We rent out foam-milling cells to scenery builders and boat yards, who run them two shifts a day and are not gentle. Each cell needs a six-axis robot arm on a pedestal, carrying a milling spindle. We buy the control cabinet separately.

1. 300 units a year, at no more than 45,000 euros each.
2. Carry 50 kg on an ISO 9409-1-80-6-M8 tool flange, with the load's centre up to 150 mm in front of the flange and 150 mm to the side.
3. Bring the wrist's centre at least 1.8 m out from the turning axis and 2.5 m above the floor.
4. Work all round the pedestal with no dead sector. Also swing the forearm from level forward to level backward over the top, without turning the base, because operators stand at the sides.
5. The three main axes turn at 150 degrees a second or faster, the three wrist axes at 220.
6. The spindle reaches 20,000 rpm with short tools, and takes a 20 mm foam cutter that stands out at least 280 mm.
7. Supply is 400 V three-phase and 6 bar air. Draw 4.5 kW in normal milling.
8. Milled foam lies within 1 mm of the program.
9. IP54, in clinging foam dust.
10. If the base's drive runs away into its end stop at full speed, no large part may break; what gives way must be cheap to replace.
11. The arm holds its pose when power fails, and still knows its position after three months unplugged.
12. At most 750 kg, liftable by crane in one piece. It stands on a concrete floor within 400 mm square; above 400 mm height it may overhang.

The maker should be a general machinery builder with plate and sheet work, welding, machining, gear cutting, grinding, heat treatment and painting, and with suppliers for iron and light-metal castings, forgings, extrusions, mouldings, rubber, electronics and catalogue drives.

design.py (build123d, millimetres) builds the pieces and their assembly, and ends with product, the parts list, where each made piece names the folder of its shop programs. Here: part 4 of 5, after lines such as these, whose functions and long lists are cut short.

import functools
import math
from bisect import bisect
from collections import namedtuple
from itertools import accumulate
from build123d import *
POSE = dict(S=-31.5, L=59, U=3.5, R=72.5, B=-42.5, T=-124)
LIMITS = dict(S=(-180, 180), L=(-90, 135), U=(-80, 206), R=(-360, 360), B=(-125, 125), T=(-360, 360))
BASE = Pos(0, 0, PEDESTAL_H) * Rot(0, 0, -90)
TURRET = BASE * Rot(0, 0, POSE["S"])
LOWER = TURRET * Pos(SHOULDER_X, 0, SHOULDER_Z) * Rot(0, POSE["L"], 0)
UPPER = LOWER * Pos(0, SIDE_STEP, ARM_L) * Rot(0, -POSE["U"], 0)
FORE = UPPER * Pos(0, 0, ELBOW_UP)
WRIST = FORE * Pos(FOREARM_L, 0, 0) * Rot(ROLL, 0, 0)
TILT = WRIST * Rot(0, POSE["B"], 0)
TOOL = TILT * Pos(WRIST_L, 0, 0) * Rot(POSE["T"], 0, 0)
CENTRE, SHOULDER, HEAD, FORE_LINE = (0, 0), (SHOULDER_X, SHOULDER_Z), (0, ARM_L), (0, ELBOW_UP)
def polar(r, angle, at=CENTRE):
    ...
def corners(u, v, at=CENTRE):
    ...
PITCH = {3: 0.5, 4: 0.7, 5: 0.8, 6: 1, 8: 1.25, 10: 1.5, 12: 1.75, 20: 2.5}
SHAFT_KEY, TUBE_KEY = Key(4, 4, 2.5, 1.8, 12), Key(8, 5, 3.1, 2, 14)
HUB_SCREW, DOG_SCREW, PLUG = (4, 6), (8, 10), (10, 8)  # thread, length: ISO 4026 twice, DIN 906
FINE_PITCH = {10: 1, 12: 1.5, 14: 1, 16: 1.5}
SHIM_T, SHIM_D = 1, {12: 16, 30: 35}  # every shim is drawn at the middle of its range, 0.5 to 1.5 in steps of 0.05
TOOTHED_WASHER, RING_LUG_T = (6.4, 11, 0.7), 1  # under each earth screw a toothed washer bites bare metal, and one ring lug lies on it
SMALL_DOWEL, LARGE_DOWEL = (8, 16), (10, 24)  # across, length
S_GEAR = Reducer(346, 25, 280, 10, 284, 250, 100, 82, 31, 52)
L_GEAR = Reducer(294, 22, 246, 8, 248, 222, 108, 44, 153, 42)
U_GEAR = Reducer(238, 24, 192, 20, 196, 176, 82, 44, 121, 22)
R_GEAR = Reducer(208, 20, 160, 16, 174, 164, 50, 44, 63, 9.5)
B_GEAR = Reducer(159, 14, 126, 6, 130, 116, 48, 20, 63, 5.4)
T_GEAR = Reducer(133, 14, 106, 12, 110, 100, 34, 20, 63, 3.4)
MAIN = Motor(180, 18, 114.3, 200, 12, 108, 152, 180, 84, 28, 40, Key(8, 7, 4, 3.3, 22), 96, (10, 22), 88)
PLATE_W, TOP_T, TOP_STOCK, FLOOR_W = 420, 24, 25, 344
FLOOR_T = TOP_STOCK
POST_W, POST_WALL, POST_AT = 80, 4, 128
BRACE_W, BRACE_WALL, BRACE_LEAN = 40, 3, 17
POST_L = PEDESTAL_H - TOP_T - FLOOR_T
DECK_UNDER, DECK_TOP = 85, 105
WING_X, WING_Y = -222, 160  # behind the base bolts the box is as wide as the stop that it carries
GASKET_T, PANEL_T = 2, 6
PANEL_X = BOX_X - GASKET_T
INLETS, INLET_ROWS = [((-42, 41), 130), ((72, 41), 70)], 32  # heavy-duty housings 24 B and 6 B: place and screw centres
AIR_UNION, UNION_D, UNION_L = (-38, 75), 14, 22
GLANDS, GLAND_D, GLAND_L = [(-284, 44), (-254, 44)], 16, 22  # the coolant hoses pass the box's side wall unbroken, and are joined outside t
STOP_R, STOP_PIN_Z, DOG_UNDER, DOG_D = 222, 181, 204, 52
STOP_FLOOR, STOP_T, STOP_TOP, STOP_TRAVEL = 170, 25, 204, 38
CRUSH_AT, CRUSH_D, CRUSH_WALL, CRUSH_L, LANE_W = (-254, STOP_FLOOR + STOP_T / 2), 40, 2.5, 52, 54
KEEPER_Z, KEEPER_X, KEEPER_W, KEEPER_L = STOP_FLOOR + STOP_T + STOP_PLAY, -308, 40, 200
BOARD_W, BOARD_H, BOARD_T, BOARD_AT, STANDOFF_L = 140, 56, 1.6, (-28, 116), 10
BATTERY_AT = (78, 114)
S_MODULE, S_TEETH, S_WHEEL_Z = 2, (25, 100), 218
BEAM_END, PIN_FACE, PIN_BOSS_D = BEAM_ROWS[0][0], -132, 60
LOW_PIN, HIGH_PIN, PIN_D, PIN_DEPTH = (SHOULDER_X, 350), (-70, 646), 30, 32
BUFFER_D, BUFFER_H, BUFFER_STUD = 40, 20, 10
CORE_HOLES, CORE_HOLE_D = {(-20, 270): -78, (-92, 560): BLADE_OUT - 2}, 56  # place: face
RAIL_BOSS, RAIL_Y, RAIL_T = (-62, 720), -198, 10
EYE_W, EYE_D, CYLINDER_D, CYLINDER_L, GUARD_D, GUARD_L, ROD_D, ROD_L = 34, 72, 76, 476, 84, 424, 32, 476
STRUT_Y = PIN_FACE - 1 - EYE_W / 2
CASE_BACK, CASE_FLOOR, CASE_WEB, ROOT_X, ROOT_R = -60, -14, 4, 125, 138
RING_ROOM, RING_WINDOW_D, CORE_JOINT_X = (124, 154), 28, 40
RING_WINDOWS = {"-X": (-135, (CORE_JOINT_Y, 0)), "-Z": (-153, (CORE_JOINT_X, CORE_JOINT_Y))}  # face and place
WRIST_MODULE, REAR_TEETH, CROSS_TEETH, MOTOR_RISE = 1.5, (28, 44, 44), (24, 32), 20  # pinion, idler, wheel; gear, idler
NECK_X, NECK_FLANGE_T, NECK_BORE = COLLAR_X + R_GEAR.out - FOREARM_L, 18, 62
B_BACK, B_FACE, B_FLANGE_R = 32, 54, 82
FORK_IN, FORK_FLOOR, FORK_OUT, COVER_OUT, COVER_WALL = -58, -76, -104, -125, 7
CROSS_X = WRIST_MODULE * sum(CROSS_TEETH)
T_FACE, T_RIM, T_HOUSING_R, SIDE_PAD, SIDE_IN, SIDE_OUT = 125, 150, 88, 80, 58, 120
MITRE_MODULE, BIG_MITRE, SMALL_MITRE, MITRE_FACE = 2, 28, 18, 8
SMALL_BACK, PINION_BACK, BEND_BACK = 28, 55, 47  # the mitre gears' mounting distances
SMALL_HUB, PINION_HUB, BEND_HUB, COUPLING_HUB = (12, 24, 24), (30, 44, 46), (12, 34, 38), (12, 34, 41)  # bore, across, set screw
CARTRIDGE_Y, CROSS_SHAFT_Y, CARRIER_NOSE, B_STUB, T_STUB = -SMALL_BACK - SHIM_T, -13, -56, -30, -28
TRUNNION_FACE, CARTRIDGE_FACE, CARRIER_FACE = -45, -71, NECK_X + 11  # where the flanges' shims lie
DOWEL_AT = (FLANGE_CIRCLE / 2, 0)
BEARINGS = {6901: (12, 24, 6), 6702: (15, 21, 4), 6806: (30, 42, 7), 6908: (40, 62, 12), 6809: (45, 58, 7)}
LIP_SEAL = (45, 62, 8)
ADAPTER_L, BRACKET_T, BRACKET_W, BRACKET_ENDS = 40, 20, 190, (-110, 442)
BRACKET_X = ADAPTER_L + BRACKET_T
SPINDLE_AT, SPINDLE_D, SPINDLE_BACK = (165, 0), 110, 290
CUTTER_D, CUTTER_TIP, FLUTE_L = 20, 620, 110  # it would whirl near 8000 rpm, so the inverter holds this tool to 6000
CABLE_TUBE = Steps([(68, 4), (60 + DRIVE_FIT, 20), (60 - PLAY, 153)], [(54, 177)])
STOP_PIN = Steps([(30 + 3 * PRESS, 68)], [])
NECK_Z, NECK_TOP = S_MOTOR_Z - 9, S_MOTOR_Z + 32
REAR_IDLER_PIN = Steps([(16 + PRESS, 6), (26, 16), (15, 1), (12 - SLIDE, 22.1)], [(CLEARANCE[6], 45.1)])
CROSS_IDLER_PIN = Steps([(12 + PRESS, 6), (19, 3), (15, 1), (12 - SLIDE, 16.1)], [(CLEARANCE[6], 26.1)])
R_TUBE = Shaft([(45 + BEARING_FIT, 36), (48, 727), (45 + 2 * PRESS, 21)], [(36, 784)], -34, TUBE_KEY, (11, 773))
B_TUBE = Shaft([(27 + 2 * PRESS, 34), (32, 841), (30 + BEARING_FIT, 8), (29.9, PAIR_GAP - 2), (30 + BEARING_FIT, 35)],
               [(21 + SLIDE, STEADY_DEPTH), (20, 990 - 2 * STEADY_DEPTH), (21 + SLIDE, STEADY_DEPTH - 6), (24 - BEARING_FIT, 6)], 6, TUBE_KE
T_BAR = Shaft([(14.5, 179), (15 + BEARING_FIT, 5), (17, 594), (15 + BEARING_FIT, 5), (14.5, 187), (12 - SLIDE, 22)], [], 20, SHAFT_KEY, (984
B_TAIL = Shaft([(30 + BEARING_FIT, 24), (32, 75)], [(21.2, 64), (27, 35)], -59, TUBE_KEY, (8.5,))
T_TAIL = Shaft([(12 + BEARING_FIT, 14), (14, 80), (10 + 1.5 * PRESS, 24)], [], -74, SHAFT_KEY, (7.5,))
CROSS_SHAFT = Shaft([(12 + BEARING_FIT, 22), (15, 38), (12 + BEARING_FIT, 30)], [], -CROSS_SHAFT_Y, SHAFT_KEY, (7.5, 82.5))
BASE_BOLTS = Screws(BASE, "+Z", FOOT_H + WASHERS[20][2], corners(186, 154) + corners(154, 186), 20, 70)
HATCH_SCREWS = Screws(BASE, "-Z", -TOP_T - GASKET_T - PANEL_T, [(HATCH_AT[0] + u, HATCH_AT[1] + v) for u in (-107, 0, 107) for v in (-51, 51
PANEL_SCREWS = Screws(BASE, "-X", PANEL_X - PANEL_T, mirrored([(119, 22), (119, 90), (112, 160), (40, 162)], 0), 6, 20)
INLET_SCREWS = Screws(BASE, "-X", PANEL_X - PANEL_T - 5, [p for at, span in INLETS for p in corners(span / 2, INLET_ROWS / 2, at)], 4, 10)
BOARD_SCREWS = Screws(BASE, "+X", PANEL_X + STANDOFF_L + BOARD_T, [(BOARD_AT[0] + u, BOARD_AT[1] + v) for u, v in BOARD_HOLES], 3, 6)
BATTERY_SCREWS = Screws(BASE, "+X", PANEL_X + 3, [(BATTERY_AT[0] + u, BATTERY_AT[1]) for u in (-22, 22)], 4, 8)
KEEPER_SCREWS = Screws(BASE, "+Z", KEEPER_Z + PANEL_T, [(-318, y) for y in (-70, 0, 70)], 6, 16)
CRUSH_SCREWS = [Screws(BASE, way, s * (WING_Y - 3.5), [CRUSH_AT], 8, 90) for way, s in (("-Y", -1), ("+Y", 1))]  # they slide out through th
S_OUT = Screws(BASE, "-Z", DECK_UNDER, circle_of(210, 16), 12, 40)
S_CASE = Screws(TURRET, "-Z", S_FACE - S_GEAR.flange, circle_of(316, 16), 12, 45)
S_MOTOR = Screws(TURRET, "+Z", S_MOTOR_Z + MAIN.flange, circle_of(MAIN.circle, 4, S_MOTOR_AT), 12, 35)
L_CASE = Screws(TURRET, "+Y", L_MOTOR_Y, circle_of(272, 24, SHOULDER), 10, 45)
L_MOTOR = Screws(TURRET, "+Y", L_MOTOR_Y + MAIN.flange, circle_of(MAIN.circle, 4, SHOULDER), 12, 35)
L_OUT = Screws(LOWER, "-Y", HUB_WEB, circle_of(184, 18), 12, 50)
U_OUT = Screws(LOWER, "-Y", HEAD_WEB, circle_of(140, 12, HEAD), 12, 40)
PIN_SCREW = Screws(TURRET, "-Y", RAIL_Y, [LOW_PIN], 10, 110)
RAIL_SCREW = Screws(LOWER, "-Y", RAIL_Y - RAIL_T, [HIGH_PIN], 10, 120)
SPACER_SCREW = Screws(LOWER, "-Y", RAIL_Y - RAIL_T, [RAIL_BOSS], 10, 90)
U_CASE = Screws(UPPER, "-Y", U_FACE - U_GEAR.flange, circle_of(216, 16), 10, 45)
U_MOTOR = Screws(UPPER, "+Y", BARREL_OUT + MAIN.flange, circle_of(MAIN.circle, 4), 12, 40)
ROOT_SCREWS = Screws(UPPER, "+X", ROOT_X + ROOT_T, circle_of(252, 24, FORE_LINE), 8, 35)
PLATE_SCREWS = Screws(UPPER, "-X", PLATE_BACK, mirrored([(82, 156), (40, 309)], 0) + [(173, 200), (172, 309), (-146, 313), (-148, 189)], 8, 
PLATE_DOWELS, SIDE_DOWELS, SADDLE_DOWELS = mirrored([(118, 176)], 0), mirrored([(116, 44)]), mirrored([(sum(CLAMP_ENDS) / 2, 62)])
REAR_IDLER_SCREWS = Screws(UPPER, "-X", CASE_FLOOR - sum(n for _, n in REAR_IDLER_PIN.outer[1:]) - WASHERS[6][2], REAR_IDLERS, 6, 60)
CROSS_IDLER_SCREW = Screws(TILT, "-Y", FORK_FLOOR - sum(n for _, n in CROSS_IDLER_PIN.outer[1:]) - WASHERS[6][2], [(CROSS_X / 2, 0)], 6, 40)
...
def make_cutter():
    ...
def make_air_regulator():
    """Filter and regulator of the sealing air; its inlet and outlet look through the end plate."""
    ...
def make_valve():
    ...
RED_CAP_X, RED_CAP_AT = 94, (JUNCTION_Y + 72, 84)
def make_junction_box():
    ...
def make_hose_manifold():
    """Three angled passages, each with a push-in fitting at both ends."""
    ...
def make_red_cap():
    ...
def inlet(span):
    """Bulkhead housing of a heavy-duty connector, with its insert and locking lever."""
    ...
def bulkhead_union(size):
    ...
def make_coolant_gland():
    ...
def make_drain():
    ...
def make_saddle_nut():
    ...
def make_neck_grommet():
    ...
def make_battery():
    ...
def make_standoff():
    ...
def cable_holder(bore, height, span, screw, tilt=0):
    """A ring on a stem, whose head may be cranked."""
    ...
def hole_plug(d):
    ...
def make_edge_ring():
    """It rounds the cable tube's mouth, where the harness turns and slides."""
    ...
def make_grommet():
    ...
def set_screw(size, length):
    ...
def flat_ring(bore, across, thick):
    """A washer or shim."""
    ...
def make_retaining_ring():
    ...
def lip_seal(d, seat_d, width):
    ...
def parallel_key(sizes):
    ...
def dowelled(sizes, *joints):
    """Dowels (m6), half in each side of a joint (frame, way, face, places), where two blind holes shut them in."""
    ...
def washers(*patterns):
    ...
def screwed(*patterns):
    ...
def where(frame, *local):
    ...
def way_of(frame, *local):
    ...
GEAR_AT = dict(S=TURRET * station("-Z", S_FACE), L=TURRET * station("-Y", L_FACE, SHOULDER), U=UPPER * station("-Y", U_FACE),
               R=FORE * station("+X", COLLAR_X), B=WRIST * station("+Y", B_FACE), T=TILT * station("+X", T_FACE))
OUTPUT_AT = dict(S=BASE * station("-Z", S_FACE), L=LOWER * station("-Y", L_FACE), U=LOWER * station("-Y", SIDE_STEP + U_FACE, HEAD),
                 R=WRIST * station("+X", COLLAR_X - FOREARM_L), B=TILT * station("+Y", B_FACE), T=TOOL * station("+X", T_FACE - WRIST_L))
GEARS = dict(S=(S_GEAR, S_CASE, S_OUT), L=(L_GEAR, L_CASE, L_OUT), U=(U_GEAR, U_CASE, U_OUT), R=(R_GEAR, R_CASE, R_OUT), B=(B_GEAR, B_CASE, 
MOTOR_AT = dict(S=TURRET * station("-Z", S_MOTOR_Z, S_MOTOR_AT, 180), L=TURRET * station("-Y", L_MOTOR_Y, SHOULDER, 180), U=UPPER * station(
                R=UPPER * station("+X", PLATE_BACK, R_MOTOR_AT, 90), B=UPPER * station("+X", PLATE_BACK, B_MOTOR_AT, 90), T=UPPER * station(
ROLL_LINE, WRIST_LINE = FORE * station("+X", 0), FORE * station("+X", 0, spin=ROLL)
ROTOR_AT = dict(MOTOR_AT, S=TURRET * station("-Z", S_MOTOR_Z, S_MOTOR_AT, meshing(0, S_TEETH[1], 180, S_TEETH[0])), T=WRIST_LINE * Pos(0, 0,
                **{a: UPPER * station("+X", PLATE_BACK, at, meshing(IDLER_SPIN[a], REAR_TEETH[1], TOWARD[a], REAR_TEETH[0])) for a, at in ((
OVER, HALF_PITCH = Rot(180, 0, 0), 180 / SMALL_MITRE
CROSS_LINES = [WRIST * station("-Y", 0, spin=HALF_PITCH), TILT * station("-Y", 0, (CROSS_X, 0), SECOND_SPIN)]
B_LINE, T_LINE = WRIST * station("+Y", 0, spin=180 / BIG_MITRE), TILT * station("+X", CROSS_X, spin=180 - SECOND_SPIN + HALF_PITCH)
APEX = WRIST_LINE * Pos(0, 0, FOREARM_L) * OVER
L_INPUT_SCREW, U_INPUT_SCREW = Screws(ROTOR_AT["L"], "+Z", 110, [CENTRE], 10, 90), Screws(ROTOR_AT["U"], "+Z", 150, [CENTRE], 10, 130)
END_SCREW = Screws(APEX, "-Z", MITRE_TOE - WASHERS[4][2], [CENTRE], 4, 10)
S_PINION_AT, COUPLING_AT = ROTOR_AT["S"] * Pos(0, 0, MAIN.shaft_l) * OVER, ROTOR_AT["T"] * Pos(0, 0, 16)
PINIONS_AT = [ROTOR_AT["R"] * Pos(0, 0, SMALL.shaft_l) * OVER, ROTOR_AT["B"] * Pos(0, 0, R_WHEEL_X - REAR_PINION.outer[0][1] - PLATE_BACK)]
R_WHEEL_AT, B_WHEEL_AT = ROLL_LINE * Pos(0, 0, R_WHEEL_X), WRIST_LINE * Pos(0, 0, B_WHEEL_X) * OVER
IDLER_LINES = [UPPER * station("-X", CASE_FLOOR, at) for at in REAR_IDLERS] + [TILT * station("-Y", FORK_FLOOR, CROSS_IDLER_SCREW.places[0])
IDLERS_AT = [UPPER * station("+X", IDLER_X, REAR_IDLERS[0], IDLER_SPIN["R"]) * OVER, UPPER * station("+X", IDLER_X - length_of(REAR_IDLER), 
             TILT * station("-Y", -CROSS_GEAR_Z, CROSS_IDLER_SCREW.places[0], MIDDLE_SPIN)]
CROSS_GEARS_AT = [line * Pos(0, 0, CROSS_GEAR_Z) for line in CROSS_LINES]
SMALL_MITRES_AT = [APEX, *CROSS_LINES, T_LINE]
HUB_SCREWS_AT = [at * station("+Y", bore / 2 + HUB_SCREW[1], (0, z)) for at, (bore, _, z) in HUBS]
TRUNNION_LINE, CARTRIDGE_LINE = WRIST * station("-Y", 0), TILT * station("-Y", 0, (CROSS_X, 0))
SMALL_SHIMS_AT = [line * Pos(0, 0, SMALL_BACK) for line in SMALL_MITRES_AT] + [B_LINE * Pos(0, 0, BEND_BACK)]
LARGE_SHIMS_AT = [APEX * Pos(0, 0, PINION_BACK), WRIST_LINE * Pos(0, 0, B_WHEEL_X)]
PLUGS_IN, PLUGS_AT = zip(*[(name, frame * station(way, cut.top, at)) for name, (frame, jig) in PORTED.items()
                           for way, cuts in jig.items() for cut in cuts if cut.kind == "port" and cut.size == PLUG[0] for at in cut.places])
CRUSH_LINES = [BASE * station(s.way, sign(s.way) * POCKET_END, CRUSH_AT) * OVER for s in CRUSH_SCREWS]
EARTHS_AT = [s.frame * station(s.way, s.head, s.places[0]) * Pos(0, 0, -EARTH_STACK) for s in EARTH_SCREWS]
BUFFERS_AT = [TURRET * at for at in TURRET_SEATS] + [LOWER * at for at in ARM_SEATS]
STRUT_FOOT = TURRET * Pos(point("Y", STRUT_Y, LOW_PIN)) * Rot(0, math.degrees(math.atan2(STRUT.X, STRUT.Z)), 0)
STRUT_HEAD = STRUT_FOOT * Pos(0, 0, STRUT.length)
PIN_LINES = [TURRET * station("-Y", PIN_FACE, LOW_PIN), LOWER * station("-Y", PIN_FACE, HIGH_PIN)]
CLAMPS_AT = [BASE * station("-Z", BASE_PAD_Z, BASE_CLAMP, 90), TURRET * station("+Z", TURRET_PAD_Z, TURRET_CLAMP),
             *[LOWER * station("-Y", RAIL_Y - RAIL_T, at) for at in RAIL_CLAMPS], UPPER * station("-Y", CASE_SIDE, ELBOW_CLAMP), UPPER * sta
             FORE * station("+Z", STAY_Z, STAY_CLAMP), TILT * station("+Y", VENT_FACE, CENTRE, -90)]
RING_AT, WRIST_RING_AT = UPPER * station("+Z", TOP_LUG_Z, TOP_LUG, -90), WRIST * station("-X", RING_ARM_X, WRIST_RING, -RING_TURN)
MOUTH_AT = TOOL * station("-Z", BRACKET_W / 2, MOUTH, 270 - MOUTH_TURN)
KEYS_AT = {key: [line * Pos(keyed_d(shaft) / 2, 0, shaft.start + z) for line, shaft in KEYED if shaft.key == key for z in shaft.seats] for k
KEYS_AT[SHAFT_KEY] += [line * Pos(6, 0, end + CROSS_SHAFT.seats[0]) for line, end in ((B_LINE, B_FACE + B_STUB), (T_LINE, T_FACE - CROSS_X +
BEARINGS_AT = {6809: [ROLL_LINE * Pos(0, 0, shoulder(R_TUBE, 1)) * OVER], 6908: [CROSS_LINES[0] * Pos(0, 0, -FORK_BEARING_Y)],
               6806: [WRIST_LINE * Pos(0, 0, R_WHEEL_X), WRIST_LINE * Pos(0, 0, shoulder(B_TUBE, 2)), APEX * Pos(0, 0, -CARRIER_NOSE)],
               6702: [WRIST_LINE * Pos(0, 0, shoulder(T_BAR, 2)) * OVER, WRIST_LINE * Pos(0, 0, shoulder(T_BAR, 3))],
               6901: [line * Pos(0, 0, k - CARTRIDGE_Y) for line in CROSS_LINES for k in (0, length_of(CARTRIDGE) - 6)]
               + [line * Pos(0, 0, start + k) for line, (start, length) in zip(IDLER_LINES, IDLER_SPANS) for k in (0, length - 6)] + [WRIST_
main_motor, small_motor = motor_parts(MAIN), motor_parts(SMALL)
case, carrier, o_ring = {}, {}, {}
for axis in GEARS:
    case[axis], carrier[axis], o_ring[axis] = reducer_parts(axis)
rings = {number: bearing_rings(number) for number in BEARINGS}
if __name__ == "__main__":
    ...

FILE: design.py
    post, brace, pin, pin_cap, buffer = make_post(), make_brace(), make_balancer_pin(), make_pin_cap(), make_buffer()
    standoff, core_plug, window_plug, screw_plug, hub_screw = make_standoff(), hole_plug(CORE_HOLE_D), hole_plug(RING_WINDOW_D), set_screw(*PLUG), set_screw(*HUB_SCREW)
    crush_tube, stop_buffer, toothed_washer, saddle_nut = make_crush_tube(), make_stop_buffer(), flat_ring(*TOOTHED_WASHER), make_saddle_nut()
    shims, keys = {d: flat_ring(d + 0.1, outer, SHIM_T) for d, outer in SHIM_D.items()}, {key: parallel_key(key) for key in KEYS_AT}
    hose_gland, rear_idler, rear_idler_pin = make_coolant_gland(), make_rear_idler(), make_rear_idler_pin()
    base_clamp, trunk_clamp, clamp = (cable_holder(d, CLAMP_H, CLAMP_SPAN, 6) for d in (CORES_D, TRUNK_D, BRANCH_D))
    rear_pinion, cross_gear, cross_shaft = make_rear_pinion(), make_cross_gear(), make_cross_shaft()
    small_mitre = mitre_gear(SMALL_MITRE, SMALL_HUB, SMALL_BACK, SHAFT_KEY)
    assembly = Compound(children=[
        Pos(0, 0, 0) * make_floor_plate(),  # Floor plate-1
        *[Pos(*at, FLOOR_T) * post for at in corners(POST_AT, POST_AT)],  # Post
        *[Rot(0, 0, a) * Pos(0, y, FLOOR_T + POST_L / 2) * Rot(0, BRACE_LEAN, 0) * brace for a in (0, 90) for y in (-POST_AT, POST_AT)],  # Brace
        BASE * Pos(0, 0, -TOP_T) * make_top_plate(),  # Top plate-1
        BASE * Pos(0, 0, -TOP_T - GASKET_T) * make_hatch_gasket(),  # Hatch gasket-1
        BASE * Pos(0, 0, HATCH_SCREWS.head) * make_hatch(),  # Hatch-1
        BASE * station("-Z", HATCH_SCREWS.head, DRAIN_AT) * make_drain(),  # Drain-1
        *screwed(HATCH_SCREWS),  # Hatch screw
        BASE * make_base(),  # Base-1
        *washers(BASE_BOLTS),  # Base washer
        *screwed(BASE_BOLTS),  # Base bolt
        BASE * station("+X", PANEL_X) * make_gasket(),  # Gasket-1
        BASE * station("+X", PANEL_X - PANEL_T) * make_connector_plate(),  # Connector plate-1
        *screwed(PANEL_SCREWS),  # Connector plate screw
        BASE * station("-X", PANEL_X - PANEL_T, INLETS[0][0]) * inlet(INLETS[0][1]),  # Power socket-1
        BASE * station("-X", PANEL_X - PANEL_T, INLETS[1][0]) * inlet(INLETS[1][1]),  # Signal socket-1
        *[BASE * station("+Y", WING_Y, at) * hose_gland for at in GLANDS],  # Coolant gland
        BASE * station("-X", PANEL_X - PANEL_T, AIR_UNION) * bulkhead_union(UNION_D),  # Air union-1
        *screwed(*EARTH_SCREWS),  # Earth screw
        *[at * toothed_washer for at in EARTHS_AT],  # Toothed washer
        *screwed(INLET_SCREWS),  # Socket screw
        *[BASE * station("+X", PANEL_X, at) * standoff for at in BOARD_SCREWS.places],  # Standoff
        BASE * station("+X", PANEL_X + STANDOFF_L, BOARD_AT) * make_encoder_board(),  # Encoder board-1
        *screwed(BOARD_SCREWS),  # Board screw
        BASE * station("+X", PANEL_X, BATTERY_AT) * make_battery(),  # Battery pack-1
        *screwed(BATTERY_SCREWS),  # Battery screw
        BASE * Pos(0, 0, DECK_UNDER - CABLE_TUBE.outer[0][1]) * make_cable_tube(),  # Cable tube-1
        BASE * Pos(0, 0, DECK_UNDER - CABLE_TUBE.outer[0][1]) * make_edge_ring(),  # Edge ring-1
        # axis 1
        OUTPUT_AT["S"] * carrier["S"],  # S reducer carrier-1
        GEAR_AT["S"] * case["S"],  # S reducer case-1
        GEAR_AT["S"] * make_turret_input(),  # S reducer input-1
        GEAR_AT["S"] * Pos(0, 0, -S_GEAR.back / 2) * o_ring["S"],  # S O-ring-1
        *screwed(S_OUT),  # S output screw
        *screwed(S_CASE),  # S case screw
        TURRET * Pos(0, 0, S_WHEEL_Z) * make_centre_gear(),  # Centre gear-1
        S_PINION_AT * make_turret_pinion(),  # Turret pinion-1
        TURRET * make_turret(),  # Turret-1
        TURRET * station("-Z", NECK_Z - 1) * lip_seal(60, 80, 8),  # Turret seal-1
        TURRET * Pos(0, 0, NECK_Z) * make_harness_neck(),  # Harness neck-1
        TURRET * Pos(0, 0, NECK_TOP) * make_neck_grommet(),  # Neck grommet-1
        TURRET * Pos(STOP_R, 0, STOP_PIN_Z) * make_stop_pin(),  # Stop pin-1
        TURRET * station("+X", STOP_R + STOP_PIN.outer[0][0] / 2 + DOG_SCREW[1], DOG_SCREW_AT) * set_screw(*DOG_SCREW),  # Dog screw-1
        BASE * Pos(0, 0, STOP_FLOOR) * make_stop_slide(),  # Stop slide-1
        BASE * Pos(0, 0, KEEPER_Z) * make_stop_keeper(),  # Stop keeper-1
        *screwed(KEEPER_SCREWS),  # Keeper screw
        *[line * crush_tube for line in CRUSH_LINES],  # Crush tube
        *[line * Pos(0, 0, CRUSH_L) * stop_buffer for line in CRUSH_LINES],  # Stop buffer
        *screwed(*CRUSH_SCREWS),  # Stop buffer screw
        *[at * screw_plug for at in PLUGS_AT],  # Screw plug
        *[at * buffer for at in BUFFERS_AT],  # Buffer
        *[MOTOR_AT[a] * main_motor[0] for a in "SLU"],  # Main motor stator
        *[ROTOR_AT[a] * main_motor[1] for a in "SLU"],  # Main motor rotor
        *[MOTOR_AT[a] * main_motor[2] for a in "SLU"],  # Main motor brake
        *[MOTOR_AT[a] * main_motor[3] for a in "SLU"],  # Main motor encoder
        *screwed(S_MOTOR),  # S motor screw
        # axis 2
        OUTPUT_AT["L"] * carrier["L"],  # L reducer carrier-1
        GEAR_AT["L"] * case["L"],  # L reducer case-1
        ROTOR_AT["L"] * input_gear(L_INPUT_SCREW.head),  # L reducer input-1
        *screwed(L_INPUT_SCREW),  # L input screw
        GEAR_AT["L"] * Pos(0, 0, -L_GEAR.back / 2) * o_ring["L"],  # L O-ring-1
        *screwed(L_CASE),  # L case screw
        *screwed(L_MOTOR),  # L motor screw
        LOWER * make_lower_arm(),  # Lower arm-1
        *screwed(L_OUT),  # L output screw
        *[LOWER * station("-Y", face, at) * core_plug for at, face in CORE_HOLES.items()],  # Core plug
        *[line * Pos(0, 0, -PIN_DEPTH) * pin for line in PIN_LINES],  # Balancer pin
        *[line * Pos(0, 0, EYE_W + 2) * pin_cap for line in PIN_LINES],  # Pin cap
        *screwed(PIN_SCREW),  # Pin screw
        STRUT_FOOT * make_spring_cylinder(),  # Balancer cylinder-1
        STRUT_HEAD * make_spring_rod(),  # Balancer rod-1
        STRUT_HEAD * make_spring_eye(),  # Balancer eye-1
        LOWER * station("-Y", PIN_FACE, RAIL_BOSS) * make_rail_spacer(),  # Rail spacer-1
        LOWER * station("-Y", RAIL_Y) * make_cable_rail(),  # Cable rail-1
        *screwed(RAIL_SCREW),  # Rail screw
        *screwed(SPACER_SCREW),  # Spacer screw
        # axis 3
        OUTPUT_AT["U"] * carrier["U"],  # U reducer carrier-1
        GEAR_AT["U"] * case["U"],  # U reducer case-1
        ROTOR_AT["U"] * input_gear(U_INPUT_SCREW.head),  # U reducer input-1
        *screwed(U_INPUT_SCREW),  # U input screw
        GEAR_AT["U"] * Pos(0, 0, -U_GEAR.back / 2) * o_ring["U"],  # U O-ring-1
        *screwed(U_OUT),  # U output screw
        *screwed(U_CASE),  # U case screw
        *screwed(U_MOTOR),  # U motor screw
        UPPER * make_elbow_housing(),  # Elbow housing-1
        *[UPPER * station(way, face, at) * window_plug for way, (face, at) in RING_WINDOWS.items()],  # Window plug
        FORE * make_forearm(),  # Forearm-1
        *screwed(ROOT_SCREWS),  # Forearm screw
        # wrist motors, rear gears and long shafts
        UPPER * make_motor_plate(),  # Motor plate-1
        *screwed(PLATE_SCREWS),  # Motor plate screw
        *dowelled(LARGE_DOWEL, (UPPER, "-X", CASE_BACK, PLATE_DOWELS), (TILT, "+Y", SIDE_PAD, SIDE_DOWELS)),  # Large dowel
        *[MOTOR_AT[a] * small_motor[0] for a in "RBT"],  # Wrist motor stator
        *[ROTOR_AT[a] * small_motor[1] for a in "RBT"],  # Wrist motor rotor
        *[MOTOR_AT[a] * small_motor[2] for a in "RBT"],  # Wrist motor brake
        *[MOTOR_AT[a] * small_motor[3] for a in "RBT"],  # Wrist motor encoder
        *screwed(SIDE_MOTORS, T_MOTOR),  # Wrist motor screw
        *[at * rear_pinion for at in PINIONS_AT],  # Rear pinion
        *[at * rear_idler for at in IDLERS_AT[:2]],  # Rear idler
        *[line * Pos(0, 0, -REAR_IDLER_PIN.outer[0][1]) * rear_idler_pin for line in IDLER_LINES[:2]],  # Rear idler pin
        *washers(REAR_IDLER_SCREWS, CROSS_IDLER_SCREW),  # Idler washer
        *screwed(REAR_IDLER_SCREWS),  # Rear idler screw
        R_WHEEL_AT * make_roll_wheel(),  # Roll wheel-1
        B_WHEEL_AT * make_bend_wheel(),  # Bend wheel-1
        COUPLING_AT * make_coupling(),  # Coupling-1
        ROLL_LINE * Pos(0, 0, R_TUBE.start) * make_roll_tube(),  # Roll tube-1
        WRIST_LINE * Pos(0, 0, B_TUBE.start) * make_bend_tube(),  # Bend tube-1
        WRIST_LINE * Pos(0, 0, T_BAR.start) * make_flange_shaft(),  # Flange shaft-1
        WRIST_LINE * Pos(0, 0, B_TAIL.start) * make_bend_tail(),  # Bend tail-1
        WRIST_LINE * Pos(0, 0, T_TAIL.start) * make_flange_tail(),  # Flange tail-1
        *washers(END_SCREW),  # Shaft end washer
        *screwed(END_SCREW),  # Shaft end screw
        *[at * keys[SHAFT_KEY] for at in KEYS_AT[SHAFT_KEY]],  # Key
        *[at * keys[TUBE_KEY] for at in KEYS_AT[TUBE_KEY]],  # Tube key
        *[at * hub_screw for at in HUB_SCREWS_AT],  # Hub screw
        *[at * shims[12] for at in SMALL_SHIMS_AT],  # Small shim
        *[at * shims[30] for at in LARGE_SHIMS_AT],  # Large shim
        ROLL_LINE * Pos(0, 0, CASE_FLOOR + LIP_SEAL[2]) * OVER * lip_seal(*LIP_SEAL),  # Gear case seal-1
        *[at * rings[6806][0] for at in BEARINGS_AT[6806]],  # Bearing 6806 inner
        *[at * rings[6806][1] for at in BEARINGS_AT[6806]],  # Bearing 6806 outer
        *[at * rings[6809][0] for at in BEARINGS_AT[6809]],  # Bearing 6809 inner
        *[at * rings[6809][1] for at in BEARINGS_AT[6809]],  # Bearing 6809 outer
        *[at * rings[6702][0] for at in BEARINGS_AT[6702]],  # Bearing 6702 inner
        *[at * rings[6702][1] for at in BEARINGS_AT[6702]],  # Bearing 6702 outer
        *[at * rings[6901][0] for at in BEARINGS_AT[6901]],  # Bearing 6901 inner
        *[at * rings[6901][1] for at in BEARINGS_AT[6901]],  # Bearing 6901 outer
        *[at * rings[6908][0] for at in BEARINGS_AT[6908]],  # Bearing 6908 inner
        *[at * rings[6908][1] for at in BEARINGS_AT[6908]],  # Bearing 6908 outer
        # axis 4
        OUTPUT_AT["R"] * carrier["R"],  # R reducer carrier-1
        GEAR_AT["R"] * case["R"],  # R reducer case-1
        GEAR_AT["R"] * make_roll_input(),  # R reducer input-1
        GEAR_AT["R"] * Pos(0, 0, -R_GEAR.back / 2) * o_ring["R"],  # R O-ring-1
        *screwed(R_CASE),  # R case screw
        *screwed(R_OUT),  # R output screw
        WRIST * make_wrist_housing(),  # Wrist housing-1
        WRIST * station("+X", NECK_X + 1) * make_pinion_carrier(),  # Pinion carrier-1
        WRIST * station("-X", CARRIER_FACE) * make_carrier_shim(),  # Carrier shim-1
        *screwed(CARRIER_SCREWS),  # Carrier screw
        BEARINGS_AT[6806][1] * Pos(0, 0, BEARINGS[6806][2]) * make_bearing_spacer(),  # Bearing spacer-1
        APEX * mitre_gear(BIG_MITRE, PINION_HUB, PINION_BACK, TUBE_KEY),  # Bend mitre pinion-1
        B_LINE * mitre_gear(BIG_MITRE, BEND_HUB, BEND_BACK, SHAFT_KEY),  # Bend mitre gear-1
        *[line * small_mitre for line in SMALL_MITRES_AT],  # Small mitre gear
        TRUNNION_LINE * Pos(0, 0, -CARTRIDGE_Y) * make_trunnion(),  # Trunnion-1
        TRUNNION_LINE * Pos(0, 0, -TRUNNION_FACE) * make_trunnion_shim(),  # Trunnion shim-1
        *screwed(TRUNNION_SCREWS),  # Trunnion screw
        CARTRIDGE_LINE * Pos(0, 0, -CARTRIDGE_Y) * make_cartridge(),  # Cartridge-1
        CARTRIDGE_LINE * Pos(0, 0, -CARTRIDGE_FACE) * make_cartridge_shim(),  # Cartridge shim-1
        *screwed(CARTRIDGE_SCREWS),  # Cartridge screw
        *[line * Pos(0, 0, CROSS_SHAFT.start) * cross_shaft for line in CROSS_LINES],  # Cross shaft
        *[at * cross_gear for at in CROSS_GEARS_AT],  # Cross gear
        IDLERS_AT[2] * make_cross_idler(),  # Cross idler-1
        IDLER_LINES[2] * Pos(0, 0, -CROSS_IDLER_PIN.outer[0][1]) * make_cross_idler_pin(),  # Cross idler pin-1
        *screwed(CROSS_IDLER_SCREW),  # Cross idler screw
        TILT * station("-Y", FORK_SEAL_Y) * lip_seal(*LIP_SEAL),  # Fork seal-1
        TRUNNION_LINE * Pos(0, 0, -FORK_FLOOR) * make_retaining_ring(),  # Retaining ring-1
        # axis 5
        OUTPUT_AT["B"] * carrier["B"],  # B reducer carrier-1
        GEAR_AT["B"] * case["B"],  # B reducer case-1
        B_LINE * Pos(0, 0, B_FACE) * input_stub(B_GEAR, B_STUB),  # B reducer input-1
        GEAR_AT["B"] * Pos(0, 0, -B_GEAR.back / 2) * o_ring["B"],  # B O-ring-1
        *screwed(B_CASE),  # B case screw
        *screwed(B_OUT),  # B output screw
        TILT * make_tilt_body(),  # Tilt body-1
        TILT * make_side_arm(),  # Side arm-1
        *washers(SIDE_SCREWS),  # Side arm washer
        *screwed(SIDE_SCREWS),  # Side arm screw
        TILT * make_wrist_cover(),  # Wrist cover-1
        *screwed(COVER_SCREWS),  # Cover screw
        # axis 6
        OUTPUT_AT["T"] * carrier["T"],  # T reducer carrier-1
        GEAR_AT["T"] * case["T"],  # T reducer case-1
        T_LINE * Pos(0, 0, T_FACE - CROSS_X) * input_stub(T_GEAR, T_STUB),  # T reducer input-1
        GEAR_AT["T"] * Pos(0, 0, -T_GEAR.back / 2) * o_ring["T"],  # T O-ring-1
        *screwed(T_CASE),  # T case screw
        *screwed(T_OUT),  # T output screw
        TOOL * station("+X", -FLANGE_TOP) * make_tool_flange(),  # Tool flange-1
        # spindle and bracket
        *dowelled(SMALL_DOWEL, *[(TOOL, "+X", x, places) for x, places in ((0, [DOWEL_AT]), (ADAPTER_L, [DOWEL_AT]), (BRACKET_X, SADDLE_DOWELS))]),  # Dowel
        TOOL * station("+X", -5) * make_adapter(),  # Adapter-1
        TOOL * make_bracket_plate(),  # Bracket plate-1
        *screwed(TOOL_SCREWS),  # Tool screw
        TOOL * make_pierced_plate(),  # Pierced plate-1
        TOOL * make_end_plate(),  # End plate-1
        *screwed(GUARD_SCREWS, END_SCREWS),  # Bracket screw
        TOOL * make_saddle(),  # Saddle-1

        *screwed(SADDLE_SCREWS),  # Saddle screw
        *[TOOL * station("+X", SADDLE_FOOT, at, 30) * saddle_nut for at in SADDLE_SCREWS.places],  # Saddle nut
        TOOL * make_clamp_cap(),  # Clamp cap-1
        *screwed(CAP_SCREWS),  # Clamp cap screw
        TOOL * make_spindle_housing(),  # Spindle housing-1
        TOOL * make_spindle_shaft(),  # Spindle shaft-1
        TOOL * make_tool_holder(),  # Tool holder-1
        TOOL * make_collet(),  # Collet-1
        TOOL * make_collet_nut(),  # Collet nut-1
        TOOL * station("+Y", -CUTTER_TIP, SPINDLE_AT) * make_cutter(),  # Cutter-1
        TOOL * make_valve(),  # Valve-1
        *screwed(VALVE_SCREWS),  # Valve screw
        TOOL * make_air_regulator(),  # Air regulator-1
        *screwed(REGULATOR_SCREWS),  # Regulator screw
        # what holds the cables
        CLAMPS_AT[0] * base_clamp,  # Base clamp-1
        CLAMPS_AT[1] * trunk_clamp,  # Trunk clamp-1
        *[at * clamp for at in CLAMPS_AT[2:-1]],  # Cable clamp
        CLAMPS_AT[-1] * cable_holder(BRANCH_D, CLAMP_H, FORK_SPAN, 6),  # Fork clamp-1
        *screwed(*CLAMP_SCREWS),  # Cable clamp screw
        *screwed(RAIL_CLAMP_SCREWS, STAY_CLAMP_SCREWS),  # Rail clamp screw
        TOOL * station("-X", ADAPTER_L, CABLE_WAY) * make_grommet(),  # Grommet-1
        FORE * make_harness_stay(),  # Harness stay-1
        WRIST * make_ring_arm(),  # Ring arm-1
        *screwed(STAY_SCREWS, RING_ARM_SCREWS),  # Stay screw
        RING_AT * cable_holder(CONDUIT_D, RING_H, RING_SPAN, 8),  # Conduit ring-1
        WRIST_RING_AT * cable_holder(CONDUIT_D, WRIST_RING_H, RING_SPAN, 8, -RING_TILT),  # Wrist ring-1
        *screwed(TOP_RING_SCREWS, WRIST_RING_SCREWS, MOUTH_SCREWS),  # Conduit ring screw
        TOOL * make_conduit_lug(),  # Conduit lug-1
        *screwed(LUG_SCREWS),  # Lug screw
        MOUTH_AT * cable_holder(BRANCH_D, MOUTH_H, MOUTH_SPAN, 8),  # Conduit clamp-1
        UPPER * make_junction_box(),  # Junction box-1
        *screwed(JUNCTION_SCREWS),  # Junction box screw
        UPPER * make_hose_manifold(),  # Hose manifold-1
        *screwed(MANIFOLD_SCREWS),  # Manifold screw
        UPPER * station("+X", RED_CAP_X, RED_CAP_AT) * make_red_cap(),  # Socket cap-1
    ])

    # ============================================================ pieces
    BLUE, BLACK, STEEL, ALUMINIUM = "#0d3a9e paint", "black paint", "ground steel", "aluminium"
    MADE = {
        ("mild steel S235", "#0c2f78 paint"): ["Post", "Top plate", "Hatch"], ("mild steel S235", "#9a9894 paint"): ["Floor plate"], ("mild steel S235", "#3c3b36 paint"): ["Brace"],
        ("mild steel S235", BLUE): ["Connector plate", "Stop keeper", "Crush tube"], ("mild steel S235", BLACK): ["Cable rail", "Harness stay", "Ring arm"], ("rubber NBR", "black rubber"): ["Gasket", "Hatch gasket"], ("FR4", "green plastic"): ["Encoder board"],
        ("cast iron", BLUE): ["Base"], ("ductile iron", BLUE): ["Turret", "Lower arm"],
        ("aluminium A356", BLUE): ["Elbow housing", "Motor plate", "Forearm", "Wrist housing", "Tilt body", "Side arm", "Wrist cover"],
        ("alloy steel 42CrMo4", "steel"): ["Centre gear", "Turret pinion", "Rear pinion", "Roll wheel", "Bend wheel", "Cross gear", "Rear idler", "Cross idler"],
        ("alloy steel 42CrMo4", STEEL): ["Roll tube", "Bend tube", "Bend tail", "Flange shaft", "Flange tail", "Cross shaft", "Balancer pin", "Rear idler pin", "Cross idler pin"],
        ("steel C45", STEEL): ["Cable tube", "Cartridge", "Pinion carrier", "Bearing spacer", "Trunnion"], ("steel C45", "blackened steel"): ["Tool flange", "Rail spacer"], ("steel C45", BLUE): ["Pin cap"],
        ("alloy steel 42CrMo4", "blackened steel"): ["Stop pin", "Stop slide"], ("steel DC01", "steel"): ["Carrier shim", "Trunnion shim", "Cartridge shim"],
        ("aluminium 6061-T6", ALUMINIUM): ["Harness neck", "Adapter", "Bracket plate", "Pierced plate", "End plate", "Conduit lug"], ("aluminium 6063-T6", ALUMINIUM): ["Saddle", "Clamp cap"]}
    SCREWS = {
        "Base bolt": [BASE_BOLTS], "Connector plate screw": [PANEL_SCREWS], "Socket screw": [INLET_SCREWS], "Board screw": [BOARD_SCREWS], "Battery screw": [BATTERY_SCREWS],
        **{f"{a} case screw": [GEARS[a][1]] for a in GEARS}, **{f"{a} output screw": [GEARS[a][2]] for a in GEARS},
        "S motor screw": [S_MOTOR], "L motor screw": [L_MOTOR], "U motor screw": [U_MOTOR], "Pin screw": [PIN_SCREW], "Rail screw": [RAIL_SCREW], "Spacer screw": [SPACER_SCREW],
        "Forearm screw": [ROOT_SCREWS], "Motor plate screw": [PLATE_SCREWS], "Wrist motor screw": [SIDE_MOTORS, T_MOTOR], "Side arm screw": [SIDE_SCREWS], "Cover screw": [COVER_SCREWS],
        "Tool screw": [TOOL_SCREWS], "Bracket screw": [GUARD_SCREWS, END_SCREWS], "Saddle screw": [SADDLE_SCREWS], "Clamp cap screw": [CAP_SCREWS], "Valve screw": [VALVE_SCREWS],
        "Cable clamp screw": CLAMP_SCREWS, "Rail clamp screw": [RAIL_CLAMP_SCREWS, STAY_CLAMP_SCREWS],
        "Conduit ring screw": [TOP_RING_SCREWS, WRIST_RING_SCREWS, MOUTH_SCREWS], "Stay screw": [STAY_SCREWS, RING_ARM_SCREWS], "Lug screw": [LUG_SCREWS], "Regulator screw": [REGULATOR_SCREWS], "Junction box screw": [JUNCTION_SCREWS],
        "L input screw": [L_INPUT_SCREW], "U input screw": [U_INPUT_SCREW], "Earth screw": EARTH_SCREWS, "Hatch screw": [HATCH_SCREWS], "Manifold screw": [MANIFOLD_SCREWS],
        "Keeper screw": [KEEPER_SCREWS], "Stop buffer screw": CRUSH_SCREWS, "Carrier screw": [CARRIER_SCREWS], "Trunnion screw": [TRUNNION_SCREWS], "Cartridge screw": [CARTRIDGE_SCREWS],
        "Rear idler screw": [REAR_IDLER_SCREWS], "Cross idler screw": [CROSS_IDLER_SCREW], "Shaft end screw": [END_SCREW]}
    MOTOR_PARTS = ("stator", "rotor", "brake", "encoder")

    def bought(name, finish, grams, material="steel", **more):
        return {"bought": name, "finish": finish, "grams": round(grams, 1), "material": material, **more}

    def hub_threads(*hubs):
        return [{"male": False, "d": HUB_SCREW[0], "pitch": PITCH[HUB_SCREW[0]], "from": [0, d / 2, z], "to": [0, bore / 2, z]} for bore, d, z in hubs]

    def threads(size, places, top, floor, male=False, pitch=0):
        return [{"male": male, "d": size, "pitch": pitch or PITCH[size], "from": [*at, top], "to": [*at, floor]} for at in places]

    def fine_thread(size, length):
        return threads(size, [CENTRE], 0, -length, True, FINE_PITCH[size])

    def thread_along_y(d, pitch, ends, male, at=SPINDLE_AT):
        return {"male": male, "d": d, "pitch": pitch, "from": list(point("Y", ends[0], at)), "to": list(point("Y", ends[1], at))}

    pieces = {name: {"folder": name.lower().replace(" ", "_"), "material": material, "finish": finish} for (material, finish), names in MADE.items() for name in names}
    pieces |= {name: {"bought": f"ISO4762 M{s[0].size}x{s[0].length}", "finish": "blackened steel"} for name, s in SCREWS.items()}
    for name in ("Forearm screw", "R case screw", "R output screw", "Cover screw"):
        pieces[name]["finish"] = BLUE
    for a, (g, case_screws, out_screws) in GEARS.items():
        unit = f"{'hollow ' * (a in 'SR')}cycloidal reducer {g.d} mm, {g.ratio}:1, with main bearings and lip seals at input and output, grease-filled{', with grease inlet and outlet' * (a in GREASE_WAYS)}"
        pieces[f"{a} reducer case"] = bought(unit, BLUE if a in "LRBT" else STEEL, 400 * g.kg)
        pieces[f"{a} reducer carrier"] = bought(unit, STEEL, 570 * g.kg, threads=threads(out_screws.size, local_places(out_screws, OUTPUT_AT[a]), g.out, g.out - OUT_TAP * out_screws.size))
        pieces[f"{a} reducer input"] = bought(unit, STEEL, 30 * g.kg)
        pieces[f"{a} O-ring"] = bought(f"O-ring {g.pilot - 4} x 2 NBR", "black rubber", g.pilot / 80, "rubber NBR")
    pieces["L reducer case"]["threads"] = threads(10, local_places(L_CASE, GEAR_AT["L"]), 0, L_GEAR.flange)
    for size, unit, grams in (("Main", "AC servo motor 180 frame 400 V 5 kW at 3000 rpm, 5000 rpm at most, 30 N m at stall, 90 peak, shaft seal, 24 V brake, absolute encoder", (11500, 5500, 4400, 600)),
                              ("Wrist", "AC servo motor 100 frame 400 V 1.3 kW at 3000 rpm, 5000 rpm at most, 4.1 N m, 12 peak, shaft seal, 24 V brake, absolute encoder", (3200, 1400, 1200, 300))):
        pieces |= {f"{size} motor {part}": bought(unit, STEEL if part == "rotor" else BLACK, g) for part, g in zip(MOTOR_PARTS, grams)}
    pieces["Main motor rotor"]["threads"] = threads(MAIN.end_tap[0], [CENTRE], MAIN.shaft_l, MAIN.shaft_l - MAIN.end_tap[1])
    for number, (d, outer, width) in BEARINGS.items():
        unit = f"sealed ball bearing {number} C3, {d} x {outer} x {width}"
        pieces |= {f"Bearing {number} {part}": bought(unit, STEEL, share * (outer ** 2 - d ** 2) * width / 240) for part, share in (("inner", 0.3), ("outer", 0.7))}
    CHUCK = "foam end mill 20 x 380, preset and balanced in an ER32 collet chuck, taper 30"
    GAS_SPRING, SPINDLE = "gas spring balancer 6 kN, stroke 325, 845 between the eyes, with guard tube and bushed eyes", "spindle motor 110 mm 400 V 4.5 kW 24000 rpm, taper 30, liquid-cooled, with drawbar, its two sensors, speed sensor and thermistor"
    pieces |= {
        "Balancer cylinder": bought(GAS_SPRING, BLUE, 8200), "Balancer rod": bought(GAS_SPRING, BLUE, 4800, threads=threads(20, [CENTRE], -40, -70)),
        "Balancer eye": bought(GAS_SPRING, "chrome", 800, threads=threads(20, [CENTRE], -40, -66, True)),
        "Spindle housing": bought(SPINDLE, "stainless steel", 17000, "stainless steel"), "Spindle shaft": bought(SPINDLE, STEEL, 4500, threads=[thread_along_y(12, 1.75, DRAWBAR, True)]),
        "Tool holder": bought(CHUCK, "chrome", 650, threads=[thread_along_y(12, 1.75, DRAWBAR, False), thread_along_y(40, 1.5, NUT_THREAD, True)]),
        "Collet nut": bought(CHUCK, "chrome", 170, threads=[thread_along_y(40, 1.5, NUT_THREAD, False)]), "Collet": bought(CHUCK, STEEL, 90, "spring steel"),
        "Cutter": bought(CHUCK, "chrome", 850),
        "Valve": bought("solenoid valve block 5/2, 24 V 2 W", "#1c2f86 paint", 420, "aluminium"),
        "Air regulator": bought("air filter regulator 5 micron, 6 bar in, set to 1.5 bar, 40 l/min, flange-mounted, with push-in fittings 6", "grey paint", 380, "aluminium"),
        "Junction box": bought("junction box IP67 with M23 and M12 sockets and an earth boss", BLACK, 520, "aluminium",
                               threads=[thread_along_y(6, 1, [JUNCTION_Y + JUNCTION_BOX[2] - deep for deep in (0, BOX_EARTH.length)], False, JUNCTION_AT)]),
        "Socket cap": bought("push-on socket cap 22", "#c8203c plastic", 6, "LDPE"),
        "Power socket": bought("heavy-duty bulkhead connector 24 B, 500 V and signal crimp modules in a frame with two PE terminals, with gasket and lever", "grey paint", 380, "aluminium"),
        "Signal socket": bought("heavy-duty bulkhead connector 6 B, 24-way crimp insert, with gasket and lever", "grey paint", 150, "aluminium"),
        "Air union": bought("push-in bulkhead union M14 x 1 for hose 6", "chrome", 28, "brass", threads=fine_thread(UNION_D, UNION_L)),
        "Coolant gland": bought("hose gland M16 x 1.5 for hose 8, with a coupling plug outside, nickel-plated brass, IP68", "chrome", 45, "brass", threads=fine_thread(GLAND_D, 8)),
        "Drain": bought("breather drain plug M12 x 1.5, IP66", "chrome", 14, "brass", threads=fine_thread(DRAIN_D, PANEL_T)),
        "Hose manifold": bought("hose junction block, three angled ways with push-in fittings 6, 8 and 8, 10 bar", BLACK, 230, "aluminium"),
        "Stop buffer": bought("stop buffer 40 x 20, urethane rubber 90 Shore A, on a steel plate tapped M8", "black rubber", 70, "rubber", threads=threads(8, [CENTRE], 0, BUFFER_STUD)),
        "Neck grommet": bought(f"split rubber grommet {NECK_D} x 54", "black rubber", 45, "rubber NBR"),  # sealant fills it between the jackets
        "Battery pack": bought("lithium battery pack 3.6 V, primary, with diode, holder and lead", "black plastic", 55, "ABS"),
        "Standoff": bought("male-female hexagon standoff M3 x 10 + 6, 5.5 across flats, brass", "brass", 2, "brass", threads=threads(3, [CENTRE], 0, -PANEL_T, True) + threads(3, [CENTRE], STANDOFF_L, STANDOFF_L - 6)),
        **{name: bought(f"hinged harness clamp {d}", "black plastic", 45, "PA6") for name, d in (("Base clamp", CORES_D), ("Trunk clamp", TRUNK_D), ("Cable clamp", BRANCH_D))},
        **{name: bought(f"hinged conduit clamp {d}, ribbed, on a stem of {h}", BLACK, 60 + h, "aluminium")
           for name, d, h in (("Conduit ring", CONDUIT_D, RING_H), ("Wrist ring", CONDUIT_D, WRIST_RING_H), ("Conduit clamp", BRANCH_D, MOUTH_H))},
        "Fork clamp": bought(f"hinged harness clamp {BRANCH_D}, short foot", "black plastic", 42, "PA6"),
        "Window plug": bought(f"rubber hole plug {RING_WINDOW_D}", "black rubber", 6, "rubber NBR"),
        "Edge ring": bought("push-on tube end bush 68 x 54", "black rubber", 14, "rubber NBR"), "Grommet": bought("rubber grommet 22 x 32", "black rubber", 14, "rubber NBR"), "Core plug": bought("rubber hole plug 56", "black rubber", 18, "rubber NBR"),
        "Screw plug": bought("taper screw plug DIN906 M10x1, steel, hexagon socket 5", "zinc steel", 4, threads=fine_thread(*PLUG)),
        "Buffer": bought("stop buffer 40 x 20, urethane rubber 90 Shore A, M8 stud", "#0d3a9e plastic", 50, "rubber", threads=threads(8, [CENTRE], 0, -BUFFER_STUD, True)),
        "Turret seal": bought("rotary shaft seal 60 x 80 x 8, type A, nbr", "black rubber", 38, "rubber NBR"),
        **{name: bought("rotary shaft seal 45 x 62 x 8, type A, fkm", "black rubber", 26, "rubber FKM") for name in ("Gear case seal", "Fork seal")},
        "Bend mitre pinion": bought("mitre gear module 2, 28 teeth, hardened and ground, bore 30, keyway 8 x 2", STEEL, 240, threads=hub_threads(PINION_HUB)),
        "Bend mitre gear": bought("mitre gear module 2, 28 teeth, hardened and ground, bore 12, keyway 4 x 1.8", STEEL, 210, threads=hub_threads(BEND_HUB)),
        "Small mitre gear": bought("mitre gear module 2, 18 teeth, hardened and ground, bore 12, keyway 4 x 1.8", STEEL, 55, threads=hub_threads(SMALL_HUB)),
        "Coupling": bought("rigid shaft coupling, keyed bores 19 and 12", STEEL, 250, threads=hub_threads(COUPLING_HUB)),
        **{name: bought(f"laminated shim ring {d} x {SHIM_D[d]}, steel, sold 1.5 thick, peeled by 0.05 to about {SHIM_T}", STEEL, (SHIM_D[d] ** 2 - d ** 2) / 162) for name, d in zip(("Small shim", "Large shim"), SHIM_D)},
        **{name: {"bought": f"ISO4026 M{size}x{length}", "finish": "blackened steel"} for name, (size, length) in (("Hub screw", HUB_SCREW), ("Dog screw", DOG_SCREW))}, "Saddle nut": {"bought": "ISO4032 M8"},
        "Toothed washer": bought("toothed lock washer DIN 6797 A 6.4", "zinc steel", 0.4),
        "Key": bought("parallel key DIN 6885 A 4 x 4 x 12", STEEL, 1.4), "Tube key": bought("parallel key DIN 6885-3 A 8 x 5 x 14, low form", STEEL, 4),
        "Base washer": {"bought": "ISO7089 M20"}, "Side arm washer": {"bought": "ISO7089 M8"}, "Dowel": {"bought": "ISO2338 8x16"},
        "Idler washer": bought("large washer ISO7093 M6, 18 x 1.6", "zinc steel", 3), "Shaft end washer": bought("penny washer M4, 16 x 1.2", "zinc steel", 2),
        "Large dowel": bought("hardened dowel pin 10 m6 x 24, steel, ISO 8734", STEEL, 15),
        "Retaining ring": bought("flat snap ring for shaft 40, light series, groove 39 x 1.1", "blackened steel", 2.5, "spring steel", flexible=True)}

    # ============================================================ bodies
    def named(name, *numbers):
        """Copies by number; all of them for a screw, else the first."""
        return [f"{name}-{k}" for k in numbers or range(1, 1 + (sum(len(s.places) for s in SCREWS[name]) if name in SCREWS else 1))]

    def every(*names):
        return [copy for name in names for copy in named(name)]

    def motor(size, k, rotor=False):
        return [f"{size} motor {part}-{k}" for part in MOTOR_PARTS if rotor or part != "rotor"]

    def fixed_side(a):
        return every(f"{a} reducer case", f"{a} O-ring", f"{a} case screw")

    def output_side(a):
        return every(f"{a} reducer carrier", f"{a} output screw")

    def plug_numbers(*castings):
        return [k for k, name in enumerate(PLUGS_IN, 1) if name in castings]

    def plugs(*castings):
        return named("Screw plug", *plug_numbers(*castings))

    def inner(number, *numbers):
        return named(f"Bearing {number} inner", *numbers)

    def outer(number, *numbers):
        return named(f"Bearing {number} outer", *numbers)

    IDLERS = {"R idler": ("Rear idler-1", 5, 6), "B idler": ("Rear idler-2", 7, 8), "cross idler": ("Cross idler-1", 9, 10)}  # gear, and its two 6901
    bodies = {
        "base": every("Base"), "stop slide": every("Stop slide"),
        "turret": every("Turret", "Turret seal", "Harness neck", "Neck grommet", "Stop pin", "Dog screw", "Trunk clamp", "S motor screw", "L motor screw", "Balancer pin", "Pin cap", "Pin screw") + fixed_side("S") + fixed_side("L")
        + motor("Main", 1) + motor("Main", 2) + plugs("Turret") + named("Buffer", 1, 2) + named("Cable clamp screw", 3, 4),
        "lower arm": every("Lower arm", "Rail spacer", "Cable rail", "Rail screw", "Spacer screw") + named("Rail clamp screw", 1, 2, 3, 4) + output_side("L") + output_side("U")
        + named("Core plug", 1, 2) + ["Balancer pin-2", "Pin cap-2"] + named("Cable clamp", 1, 2) + plugs("Lower arm") + named("Buffer", 3, 4),
        "upper arm": every("Elbow housing", "Forearm", "Forearm screw", "U motor screw", "Motor plate", "Motor plate screw", "Wrist motor screw", "Gear case seal", "Rear idler screw",
                           "Junction box", "Junction box screw", "Socket cap", "Hose manifold", "Manifold screw") + fixed_side("U") + fixed_side("R") + motor("Main", 3)
        + motor("Wrist", 1) + motor("Wrist", 2) + motor("Wrist", 3) + every("Harness stay", "Conduit ring") + named("Stay screw", 1, 2) + named("Window plug", 1, 2) + named("Cable clamp", 3, 4, 5) + named("Rail clamp screw", 5, 6) + named("Cable clamp screw", 5, 6, 7, 8)
        + named("Conduit ring screw", 1, 2) + plugs("Elbow housing", "Motor plate", "Forearm") + named("Large dowel", 1, 2) + named("Rear idler pin", 1, 2) + named("Idler washer", 1, 2)
        + outer(6809) + inner(6901, 5, 6, 7, 8) + ["Earth screw-4", "Toothed washer-4"],
        "wrist": every("Wrist housing", "Pinion carrier", "Carrier shim", "Carrier screw", "Trunnion", "Trunnion shim", "Trunnion screw", "Retaining ring") + output_side("R") + fixed_side("B")
        + ["Ring arm-1", "Wrist ring-1"] + named("Stay screw", 3, 4) + named("Conduit ring screw", 3, 4) + plugs("Wrist housing") + inner(6908) + outer(6806, 2, 3) + outer(6901, 1, 2),
        "fork": every("Tilt body", "Side arm", "Side arm screw", "Wrist cover", "Cover screw", "Fork seal", "Cross idler pin", "Cross idler screw", "Cartridge", "Cartridge shim", "Cartridge screw")
        + output_side("B") + fixed_side("T") + ["Idler washer-3", "Fork clamp-1"] + named("Cable clamp screw", 9, 10) + plugs("Tilt body", "Side arm") + named("Large dowel", 3, 4)
        + named("Side arm washer", 1, 2, 3, 4) + outer(6908) + outer(6901, 3, 4) + inner(6901, 9, 10),
        "flange": every("Tool flange", "Adapter", "Bracket plate", "Tool screw", "Pierced plate", "End plate", "Bracket screw", "Saddle", "Saddle screw", "Clamp cap", "Clamp cap screw",
                        "Spindle housing", "Valve", "Valve screw", "Grommet", "Conduit lug", "Lug screw", "Conduit clamp") + named("Conduit ring screw", 5, 6) + output_side("T")
        + named("Dowel", 1, 2, 3, 4) + named("Saddle nut", 1, 2, 3, 4) + every("Air regulator", "Regulator screw") + ["Earth screw-2", "Toothed washer-2"],
        "spindle": every("Spindle shaft", "Tool holder", "Collet", "Collet nut", "Cutter"),
        "S input": every("S reducer input", "Centre gear"), "S rotor": every("Main motor rotor", "Turret pinion", "Hub screw"),
        "L rotor": ["Main motor rotor-2", "L reducer input-1", "L input screw-1"], "U rotor": ["Main motor rotor-3", "U reducer input-1", "U input screw-1"],
        "R shaft": every("R reducer input", "Roll tube", "Roll wheel") + inner(6809) + outer(6806) + named("Tube key", 1, 2) + ["Hub screw-4"],
        "R rotor": every("Wrist motor rotor", "Rear pinion") + ["Hub screw-2"],
        "B input": every("B reducer input", "Bend mitre gear") + ["Small shim-5", "Hub screw-13", "Key-7"], "B rotor": ["Wrist motor rotor-2", "Rear pinion-2", "Hub screw-3"],
        "B shaft": every("Bend tube", "Bend tail", "Bend wheel", "Bend mitre pinion", "Bearing spacer") + inner(6806, 1, 2, 3) + outer(6702, 1, 2) + outer(6901, 11) + named("Tube key", 3, 4)
        + named("Large shim", 1, 2) + named("Hub screw", 5, 12),
        "T shaft": every("Flange shaft", "Flange tail", "Coupling", "Small mitre gear", "Small shim", "Shaft end washer", "Shaft end screw") + inner(6702, 1, 2) + inner(6901, 11) + named("Key", 1, 2)
        + ["Wrist motor rotor-3", "Hub screw-8"],
        "first cross shaft": ["Cross shaft-1", "Cross gear-1", "Small mitre gear-2", "Small shim-2"] + inner(6901, 1, 2) + named("Key", 3, 4) + named("Hub screw", 6, 9),
        "second cross shaft": ["Cross shaft-2", "Cross gear-2", "Small mitre gear-3", "Small shim-3"] + inner(6901, 3, 4) + named("Key", 5, 6) + named("Hub screw", 7, 10),
        "T input": ["T reducer input-1", "Small mitre gear-4", "Small shim-4", "Hub screw-11", "Key-8"],
        **{name: [gear, *outer(6901, *pair)] for name, (gear, *pair) in IDLERS.items()},
        "balancer cylinder": every("Balancer cylinder"), "balancer rod": every("Balancer rod", "Balancer eye")}

    # Each gear's key carries its torque, and a set screw or end screw holds it: they slide onto the motors and the flange shaft, and are a light press on the other shafts. The centre gear is shrunk on.
    PRESSED = {
        "Base-1": ["Cable tube-1"], "Turret-1": every("Turret seal", "Balancer pin", "Harness neck", "Stop pin"), "Lower arm-1": ["Balancer pin-2", "Core plug-1", "Core plug-2"],
        "S reducer input-1": ["Centre gear-1"], "Cable tube-1": ["Edge ring-1"], "Harness neck-1": ["Neck grommet-1"],
        "Elbow housing-1": ["Gear case seal-1", *named("Rear idler pin", 1, 2), *named("Large dowel", 1, 2), *named("Window plug", 1, 2)], "Roll tube-1": ["R reducer input-1", "Roll wheel-1", *inner(6809)],
        "Bend tube-1": ["Bend tail-1", "Bend mitre pinion-1", *inner(6806, 2, 3), *outer(6901, 11)], "Bend tail-1": ["Bend wheel-1", *inner(6806)],
        "Flange shaft-1": ["Flange tail-1", *inner(6702, 1, 2)], "Flange tail-1": ["Coupling-1"],
        "Trunnion-1": inner(6908), "Tilt body-1": ["Fork seal-1", "Cross idler pin-1", *named("Large dowel", 3, 4)], **{gear: outer(6901, *pair) for gear, *pair in IDLERS.values()},
        "Cross shaft-1": ["Small mitre gear-2", "Cross gear-1", *inner(6901, 1, 2)], "Cross shaft-2": ["Small mitre gear-3", "Cross gear-2", *inner(6901, 3, 4)],
        "B reducer input-1": ["Bend mitre gear-1"], "T reducer input-1": ["Small mitre gear-4"], "Tool flange-1": ["Dowel-1"], "Bracket plate-1": ["Grommet-1", *named("Dowel", 2, 3, 4)],
        "Junction box-1": ["Socket cap-1"]}
    joins = [[a, b, "press"] for a, mates in PRESSED.items() for b in mates]
    joins += [[f"{bar}-{k}", plate, "weld"] for bar in ("Post", "Brace") for k in (1, 2, 3, 4) for plate in ("Floor plate-1", "Top plate-1")]  # MIG fillets
    # The gear rooms are a third full of fluid grease, grade 00.
    # A film of liquid gasket seals the motor flanges, the reducers' joint faces, the motor plate and the wrist cover
    joins += [["Clamp cap-1", "Spindle housing-1", "clamp"]]

    # ============================================================ motion
    def hinge(name, on, place, moves=None, **more):
        return {"name": name, "type": "hinge", "on": on, "moves": moves or name, "at": where(place, 0, 0, 0), "axis": way_of(place, 0, 0, 1), **more}

    def strut_at(angle):
        """Length and lean of the balancer at that angle of axis 2."""
        x, z = (p - q for p, q in zip(polar(HIGH_PIN[0], -angle, polar(HIGH_PIN[1], 90 - angle, SHOULDER)), LOW_PIN))
        return math.hypot(x, z), math.degrees(math.atan2(x, z))

    strut_range = [[f(strut_at(a)[k] for a in range(LIMITS["L"][0], LIMITS["L"][1] + 1)) - strut_at(POSE["L"])[k] + spare for f, spare in ((min, -0.5), (max, 0.5))] for k in (0, 1)]
    LINKS = ["base", "turret", "lower arm", "upper arm", "wrist", "fork", "flange"]
    AXES = dict(GEAR_AT, S=GEAR_AT["S"] * OVER, L=GEAR_AT["L"] * OVER)
    joints = [hinge(a, LINKS[k], AXES[a], LINKS[k + 1], range=[end - POSE[a] for end in LIMITS[a]]) for k, a in enumerate(GEARS)] + [
        hinge("spindle", "flange", TOOL * station("-Y", 0, SPINDLE_AT)),
        hinge("S input", "turret", AXES["S"]), hinge("S rotor", "turret", MOTOR_AT["S"] * OVER), hinge("L rotor", "turret", MOTOR_AT["L"] * OVER), hinge("U rotor", "upper arm", MOTOR_AT["U"]),
        hinge("R shaft", "upper arm", GEAR_AT["R"]), hinge("R rotor", "upper arm", MOTOR_AT["R"]),
        hinge("B input", "wrist", GEAR_AT["B"]), hinge("B shaft", "upper arm", WRIST * station("+X", CARRIER_NOSE)), hinge("B rotor", "upper arm", MOTOR_AT["B"]),
        hinge("T input", "fork", GEAR_AT["T"]), hinge("second cross shaft", "fork", CROSS_LINES[1] * Pos(0, 0, 55)), hinge("first cross shaft", "fork", CROSS_LINES[0] * Pos(0, 0, 55)),
        hinge("T shaft", "upper arm", MOTOR_AT["T"]), hinge("R idler", "upper arm", IDLERS_AT[0] * OVER), hinge("B idler", "upper arm", IDLERS_AT[1]), hinge("cross idler", "fork", IDLERS_AT[2]),
        hinge("stop slide", "base", BASE * station("+Y", 0, CRUSH_AT), type="slide", range=[-STOP_TRAVEL, STOP_TRAVEL]),
        hinge("balancer cylinder", "turret", TURRET * station("+Y", STRUT_Y, LOW_PIN), range=strut_range[1]),
        hinge("balancer rod", "balancer cylinder", STRUT_FOOT * Pos(0, 0, CYLINDER_L), type="slide", range=strut_range[0])]

    def geared(follows, drive, ratio, follower, driver, **more):
        return {"follows": follows, "drive": drive, "ratio": ratio, "between": [follower, driver], **more}

    MOTOR_STEP, WHEEL_STEP, CROSS_STEP = REAR_TEETH[1] / REAR_TEETH[0], REAR_TEETH[2] / REAR_TEETH[1], CROSS_TEETH[1] / CROSS_TEETH[0]
    couples = [geared(shaft, a, way * GEARS[a][0].ratio, f"{a} reducer input-1", f"{a} reducer carrier-1", unit=True)
               for a, shaft, way in (("S", "S input", -1), ("L", "L rotor", 1), ("U", "U rotor", -1), ("R", "R shaft", 1), ("B", "B input", 1), ("T", "T input", 1))] + [
        geared("S rotor", "S input", -S_TEETH[1] / S_TEETH[0], "Turret pinion-1", "Centre gear-1"),
        geared("R idler", "R shaft", -WHEEL_STEP, "Rear idler-1", "Roll wheel-1"), geared("R rotor", "R idler", -MOTOR_STEP, "Rear pinion-1", "Rear idler-1"),
        geared("B shaft", "B input", 1, "Bend mitre pinion-1", "Bend mitre gear-1"),
        geared("B idler", "B shaft", -WHEEL_STEP, "Rear idler-2", "Bend wheel-1"), geared("B rotor", "B idler", -MOTOR_STEP, "Rear pinion-2", "Rear idler-2"),
        geared("second cross shaft", "T input", -1, "Small mitre gear-3", "Small mitre gear-4"),
        geared("cross idler", "second cross shaft", -1 / CROSS_STEP, "Cross idler-1", "Cross gear-2"), geared("first cross shaft", "cross idler", -CROSS_STEP, "Cross gear-1", "Cross idler-1"),
        geared("T shaft", "first cross shaft", 1, "Small mitre gear-1", "Small mitre gear-2")]
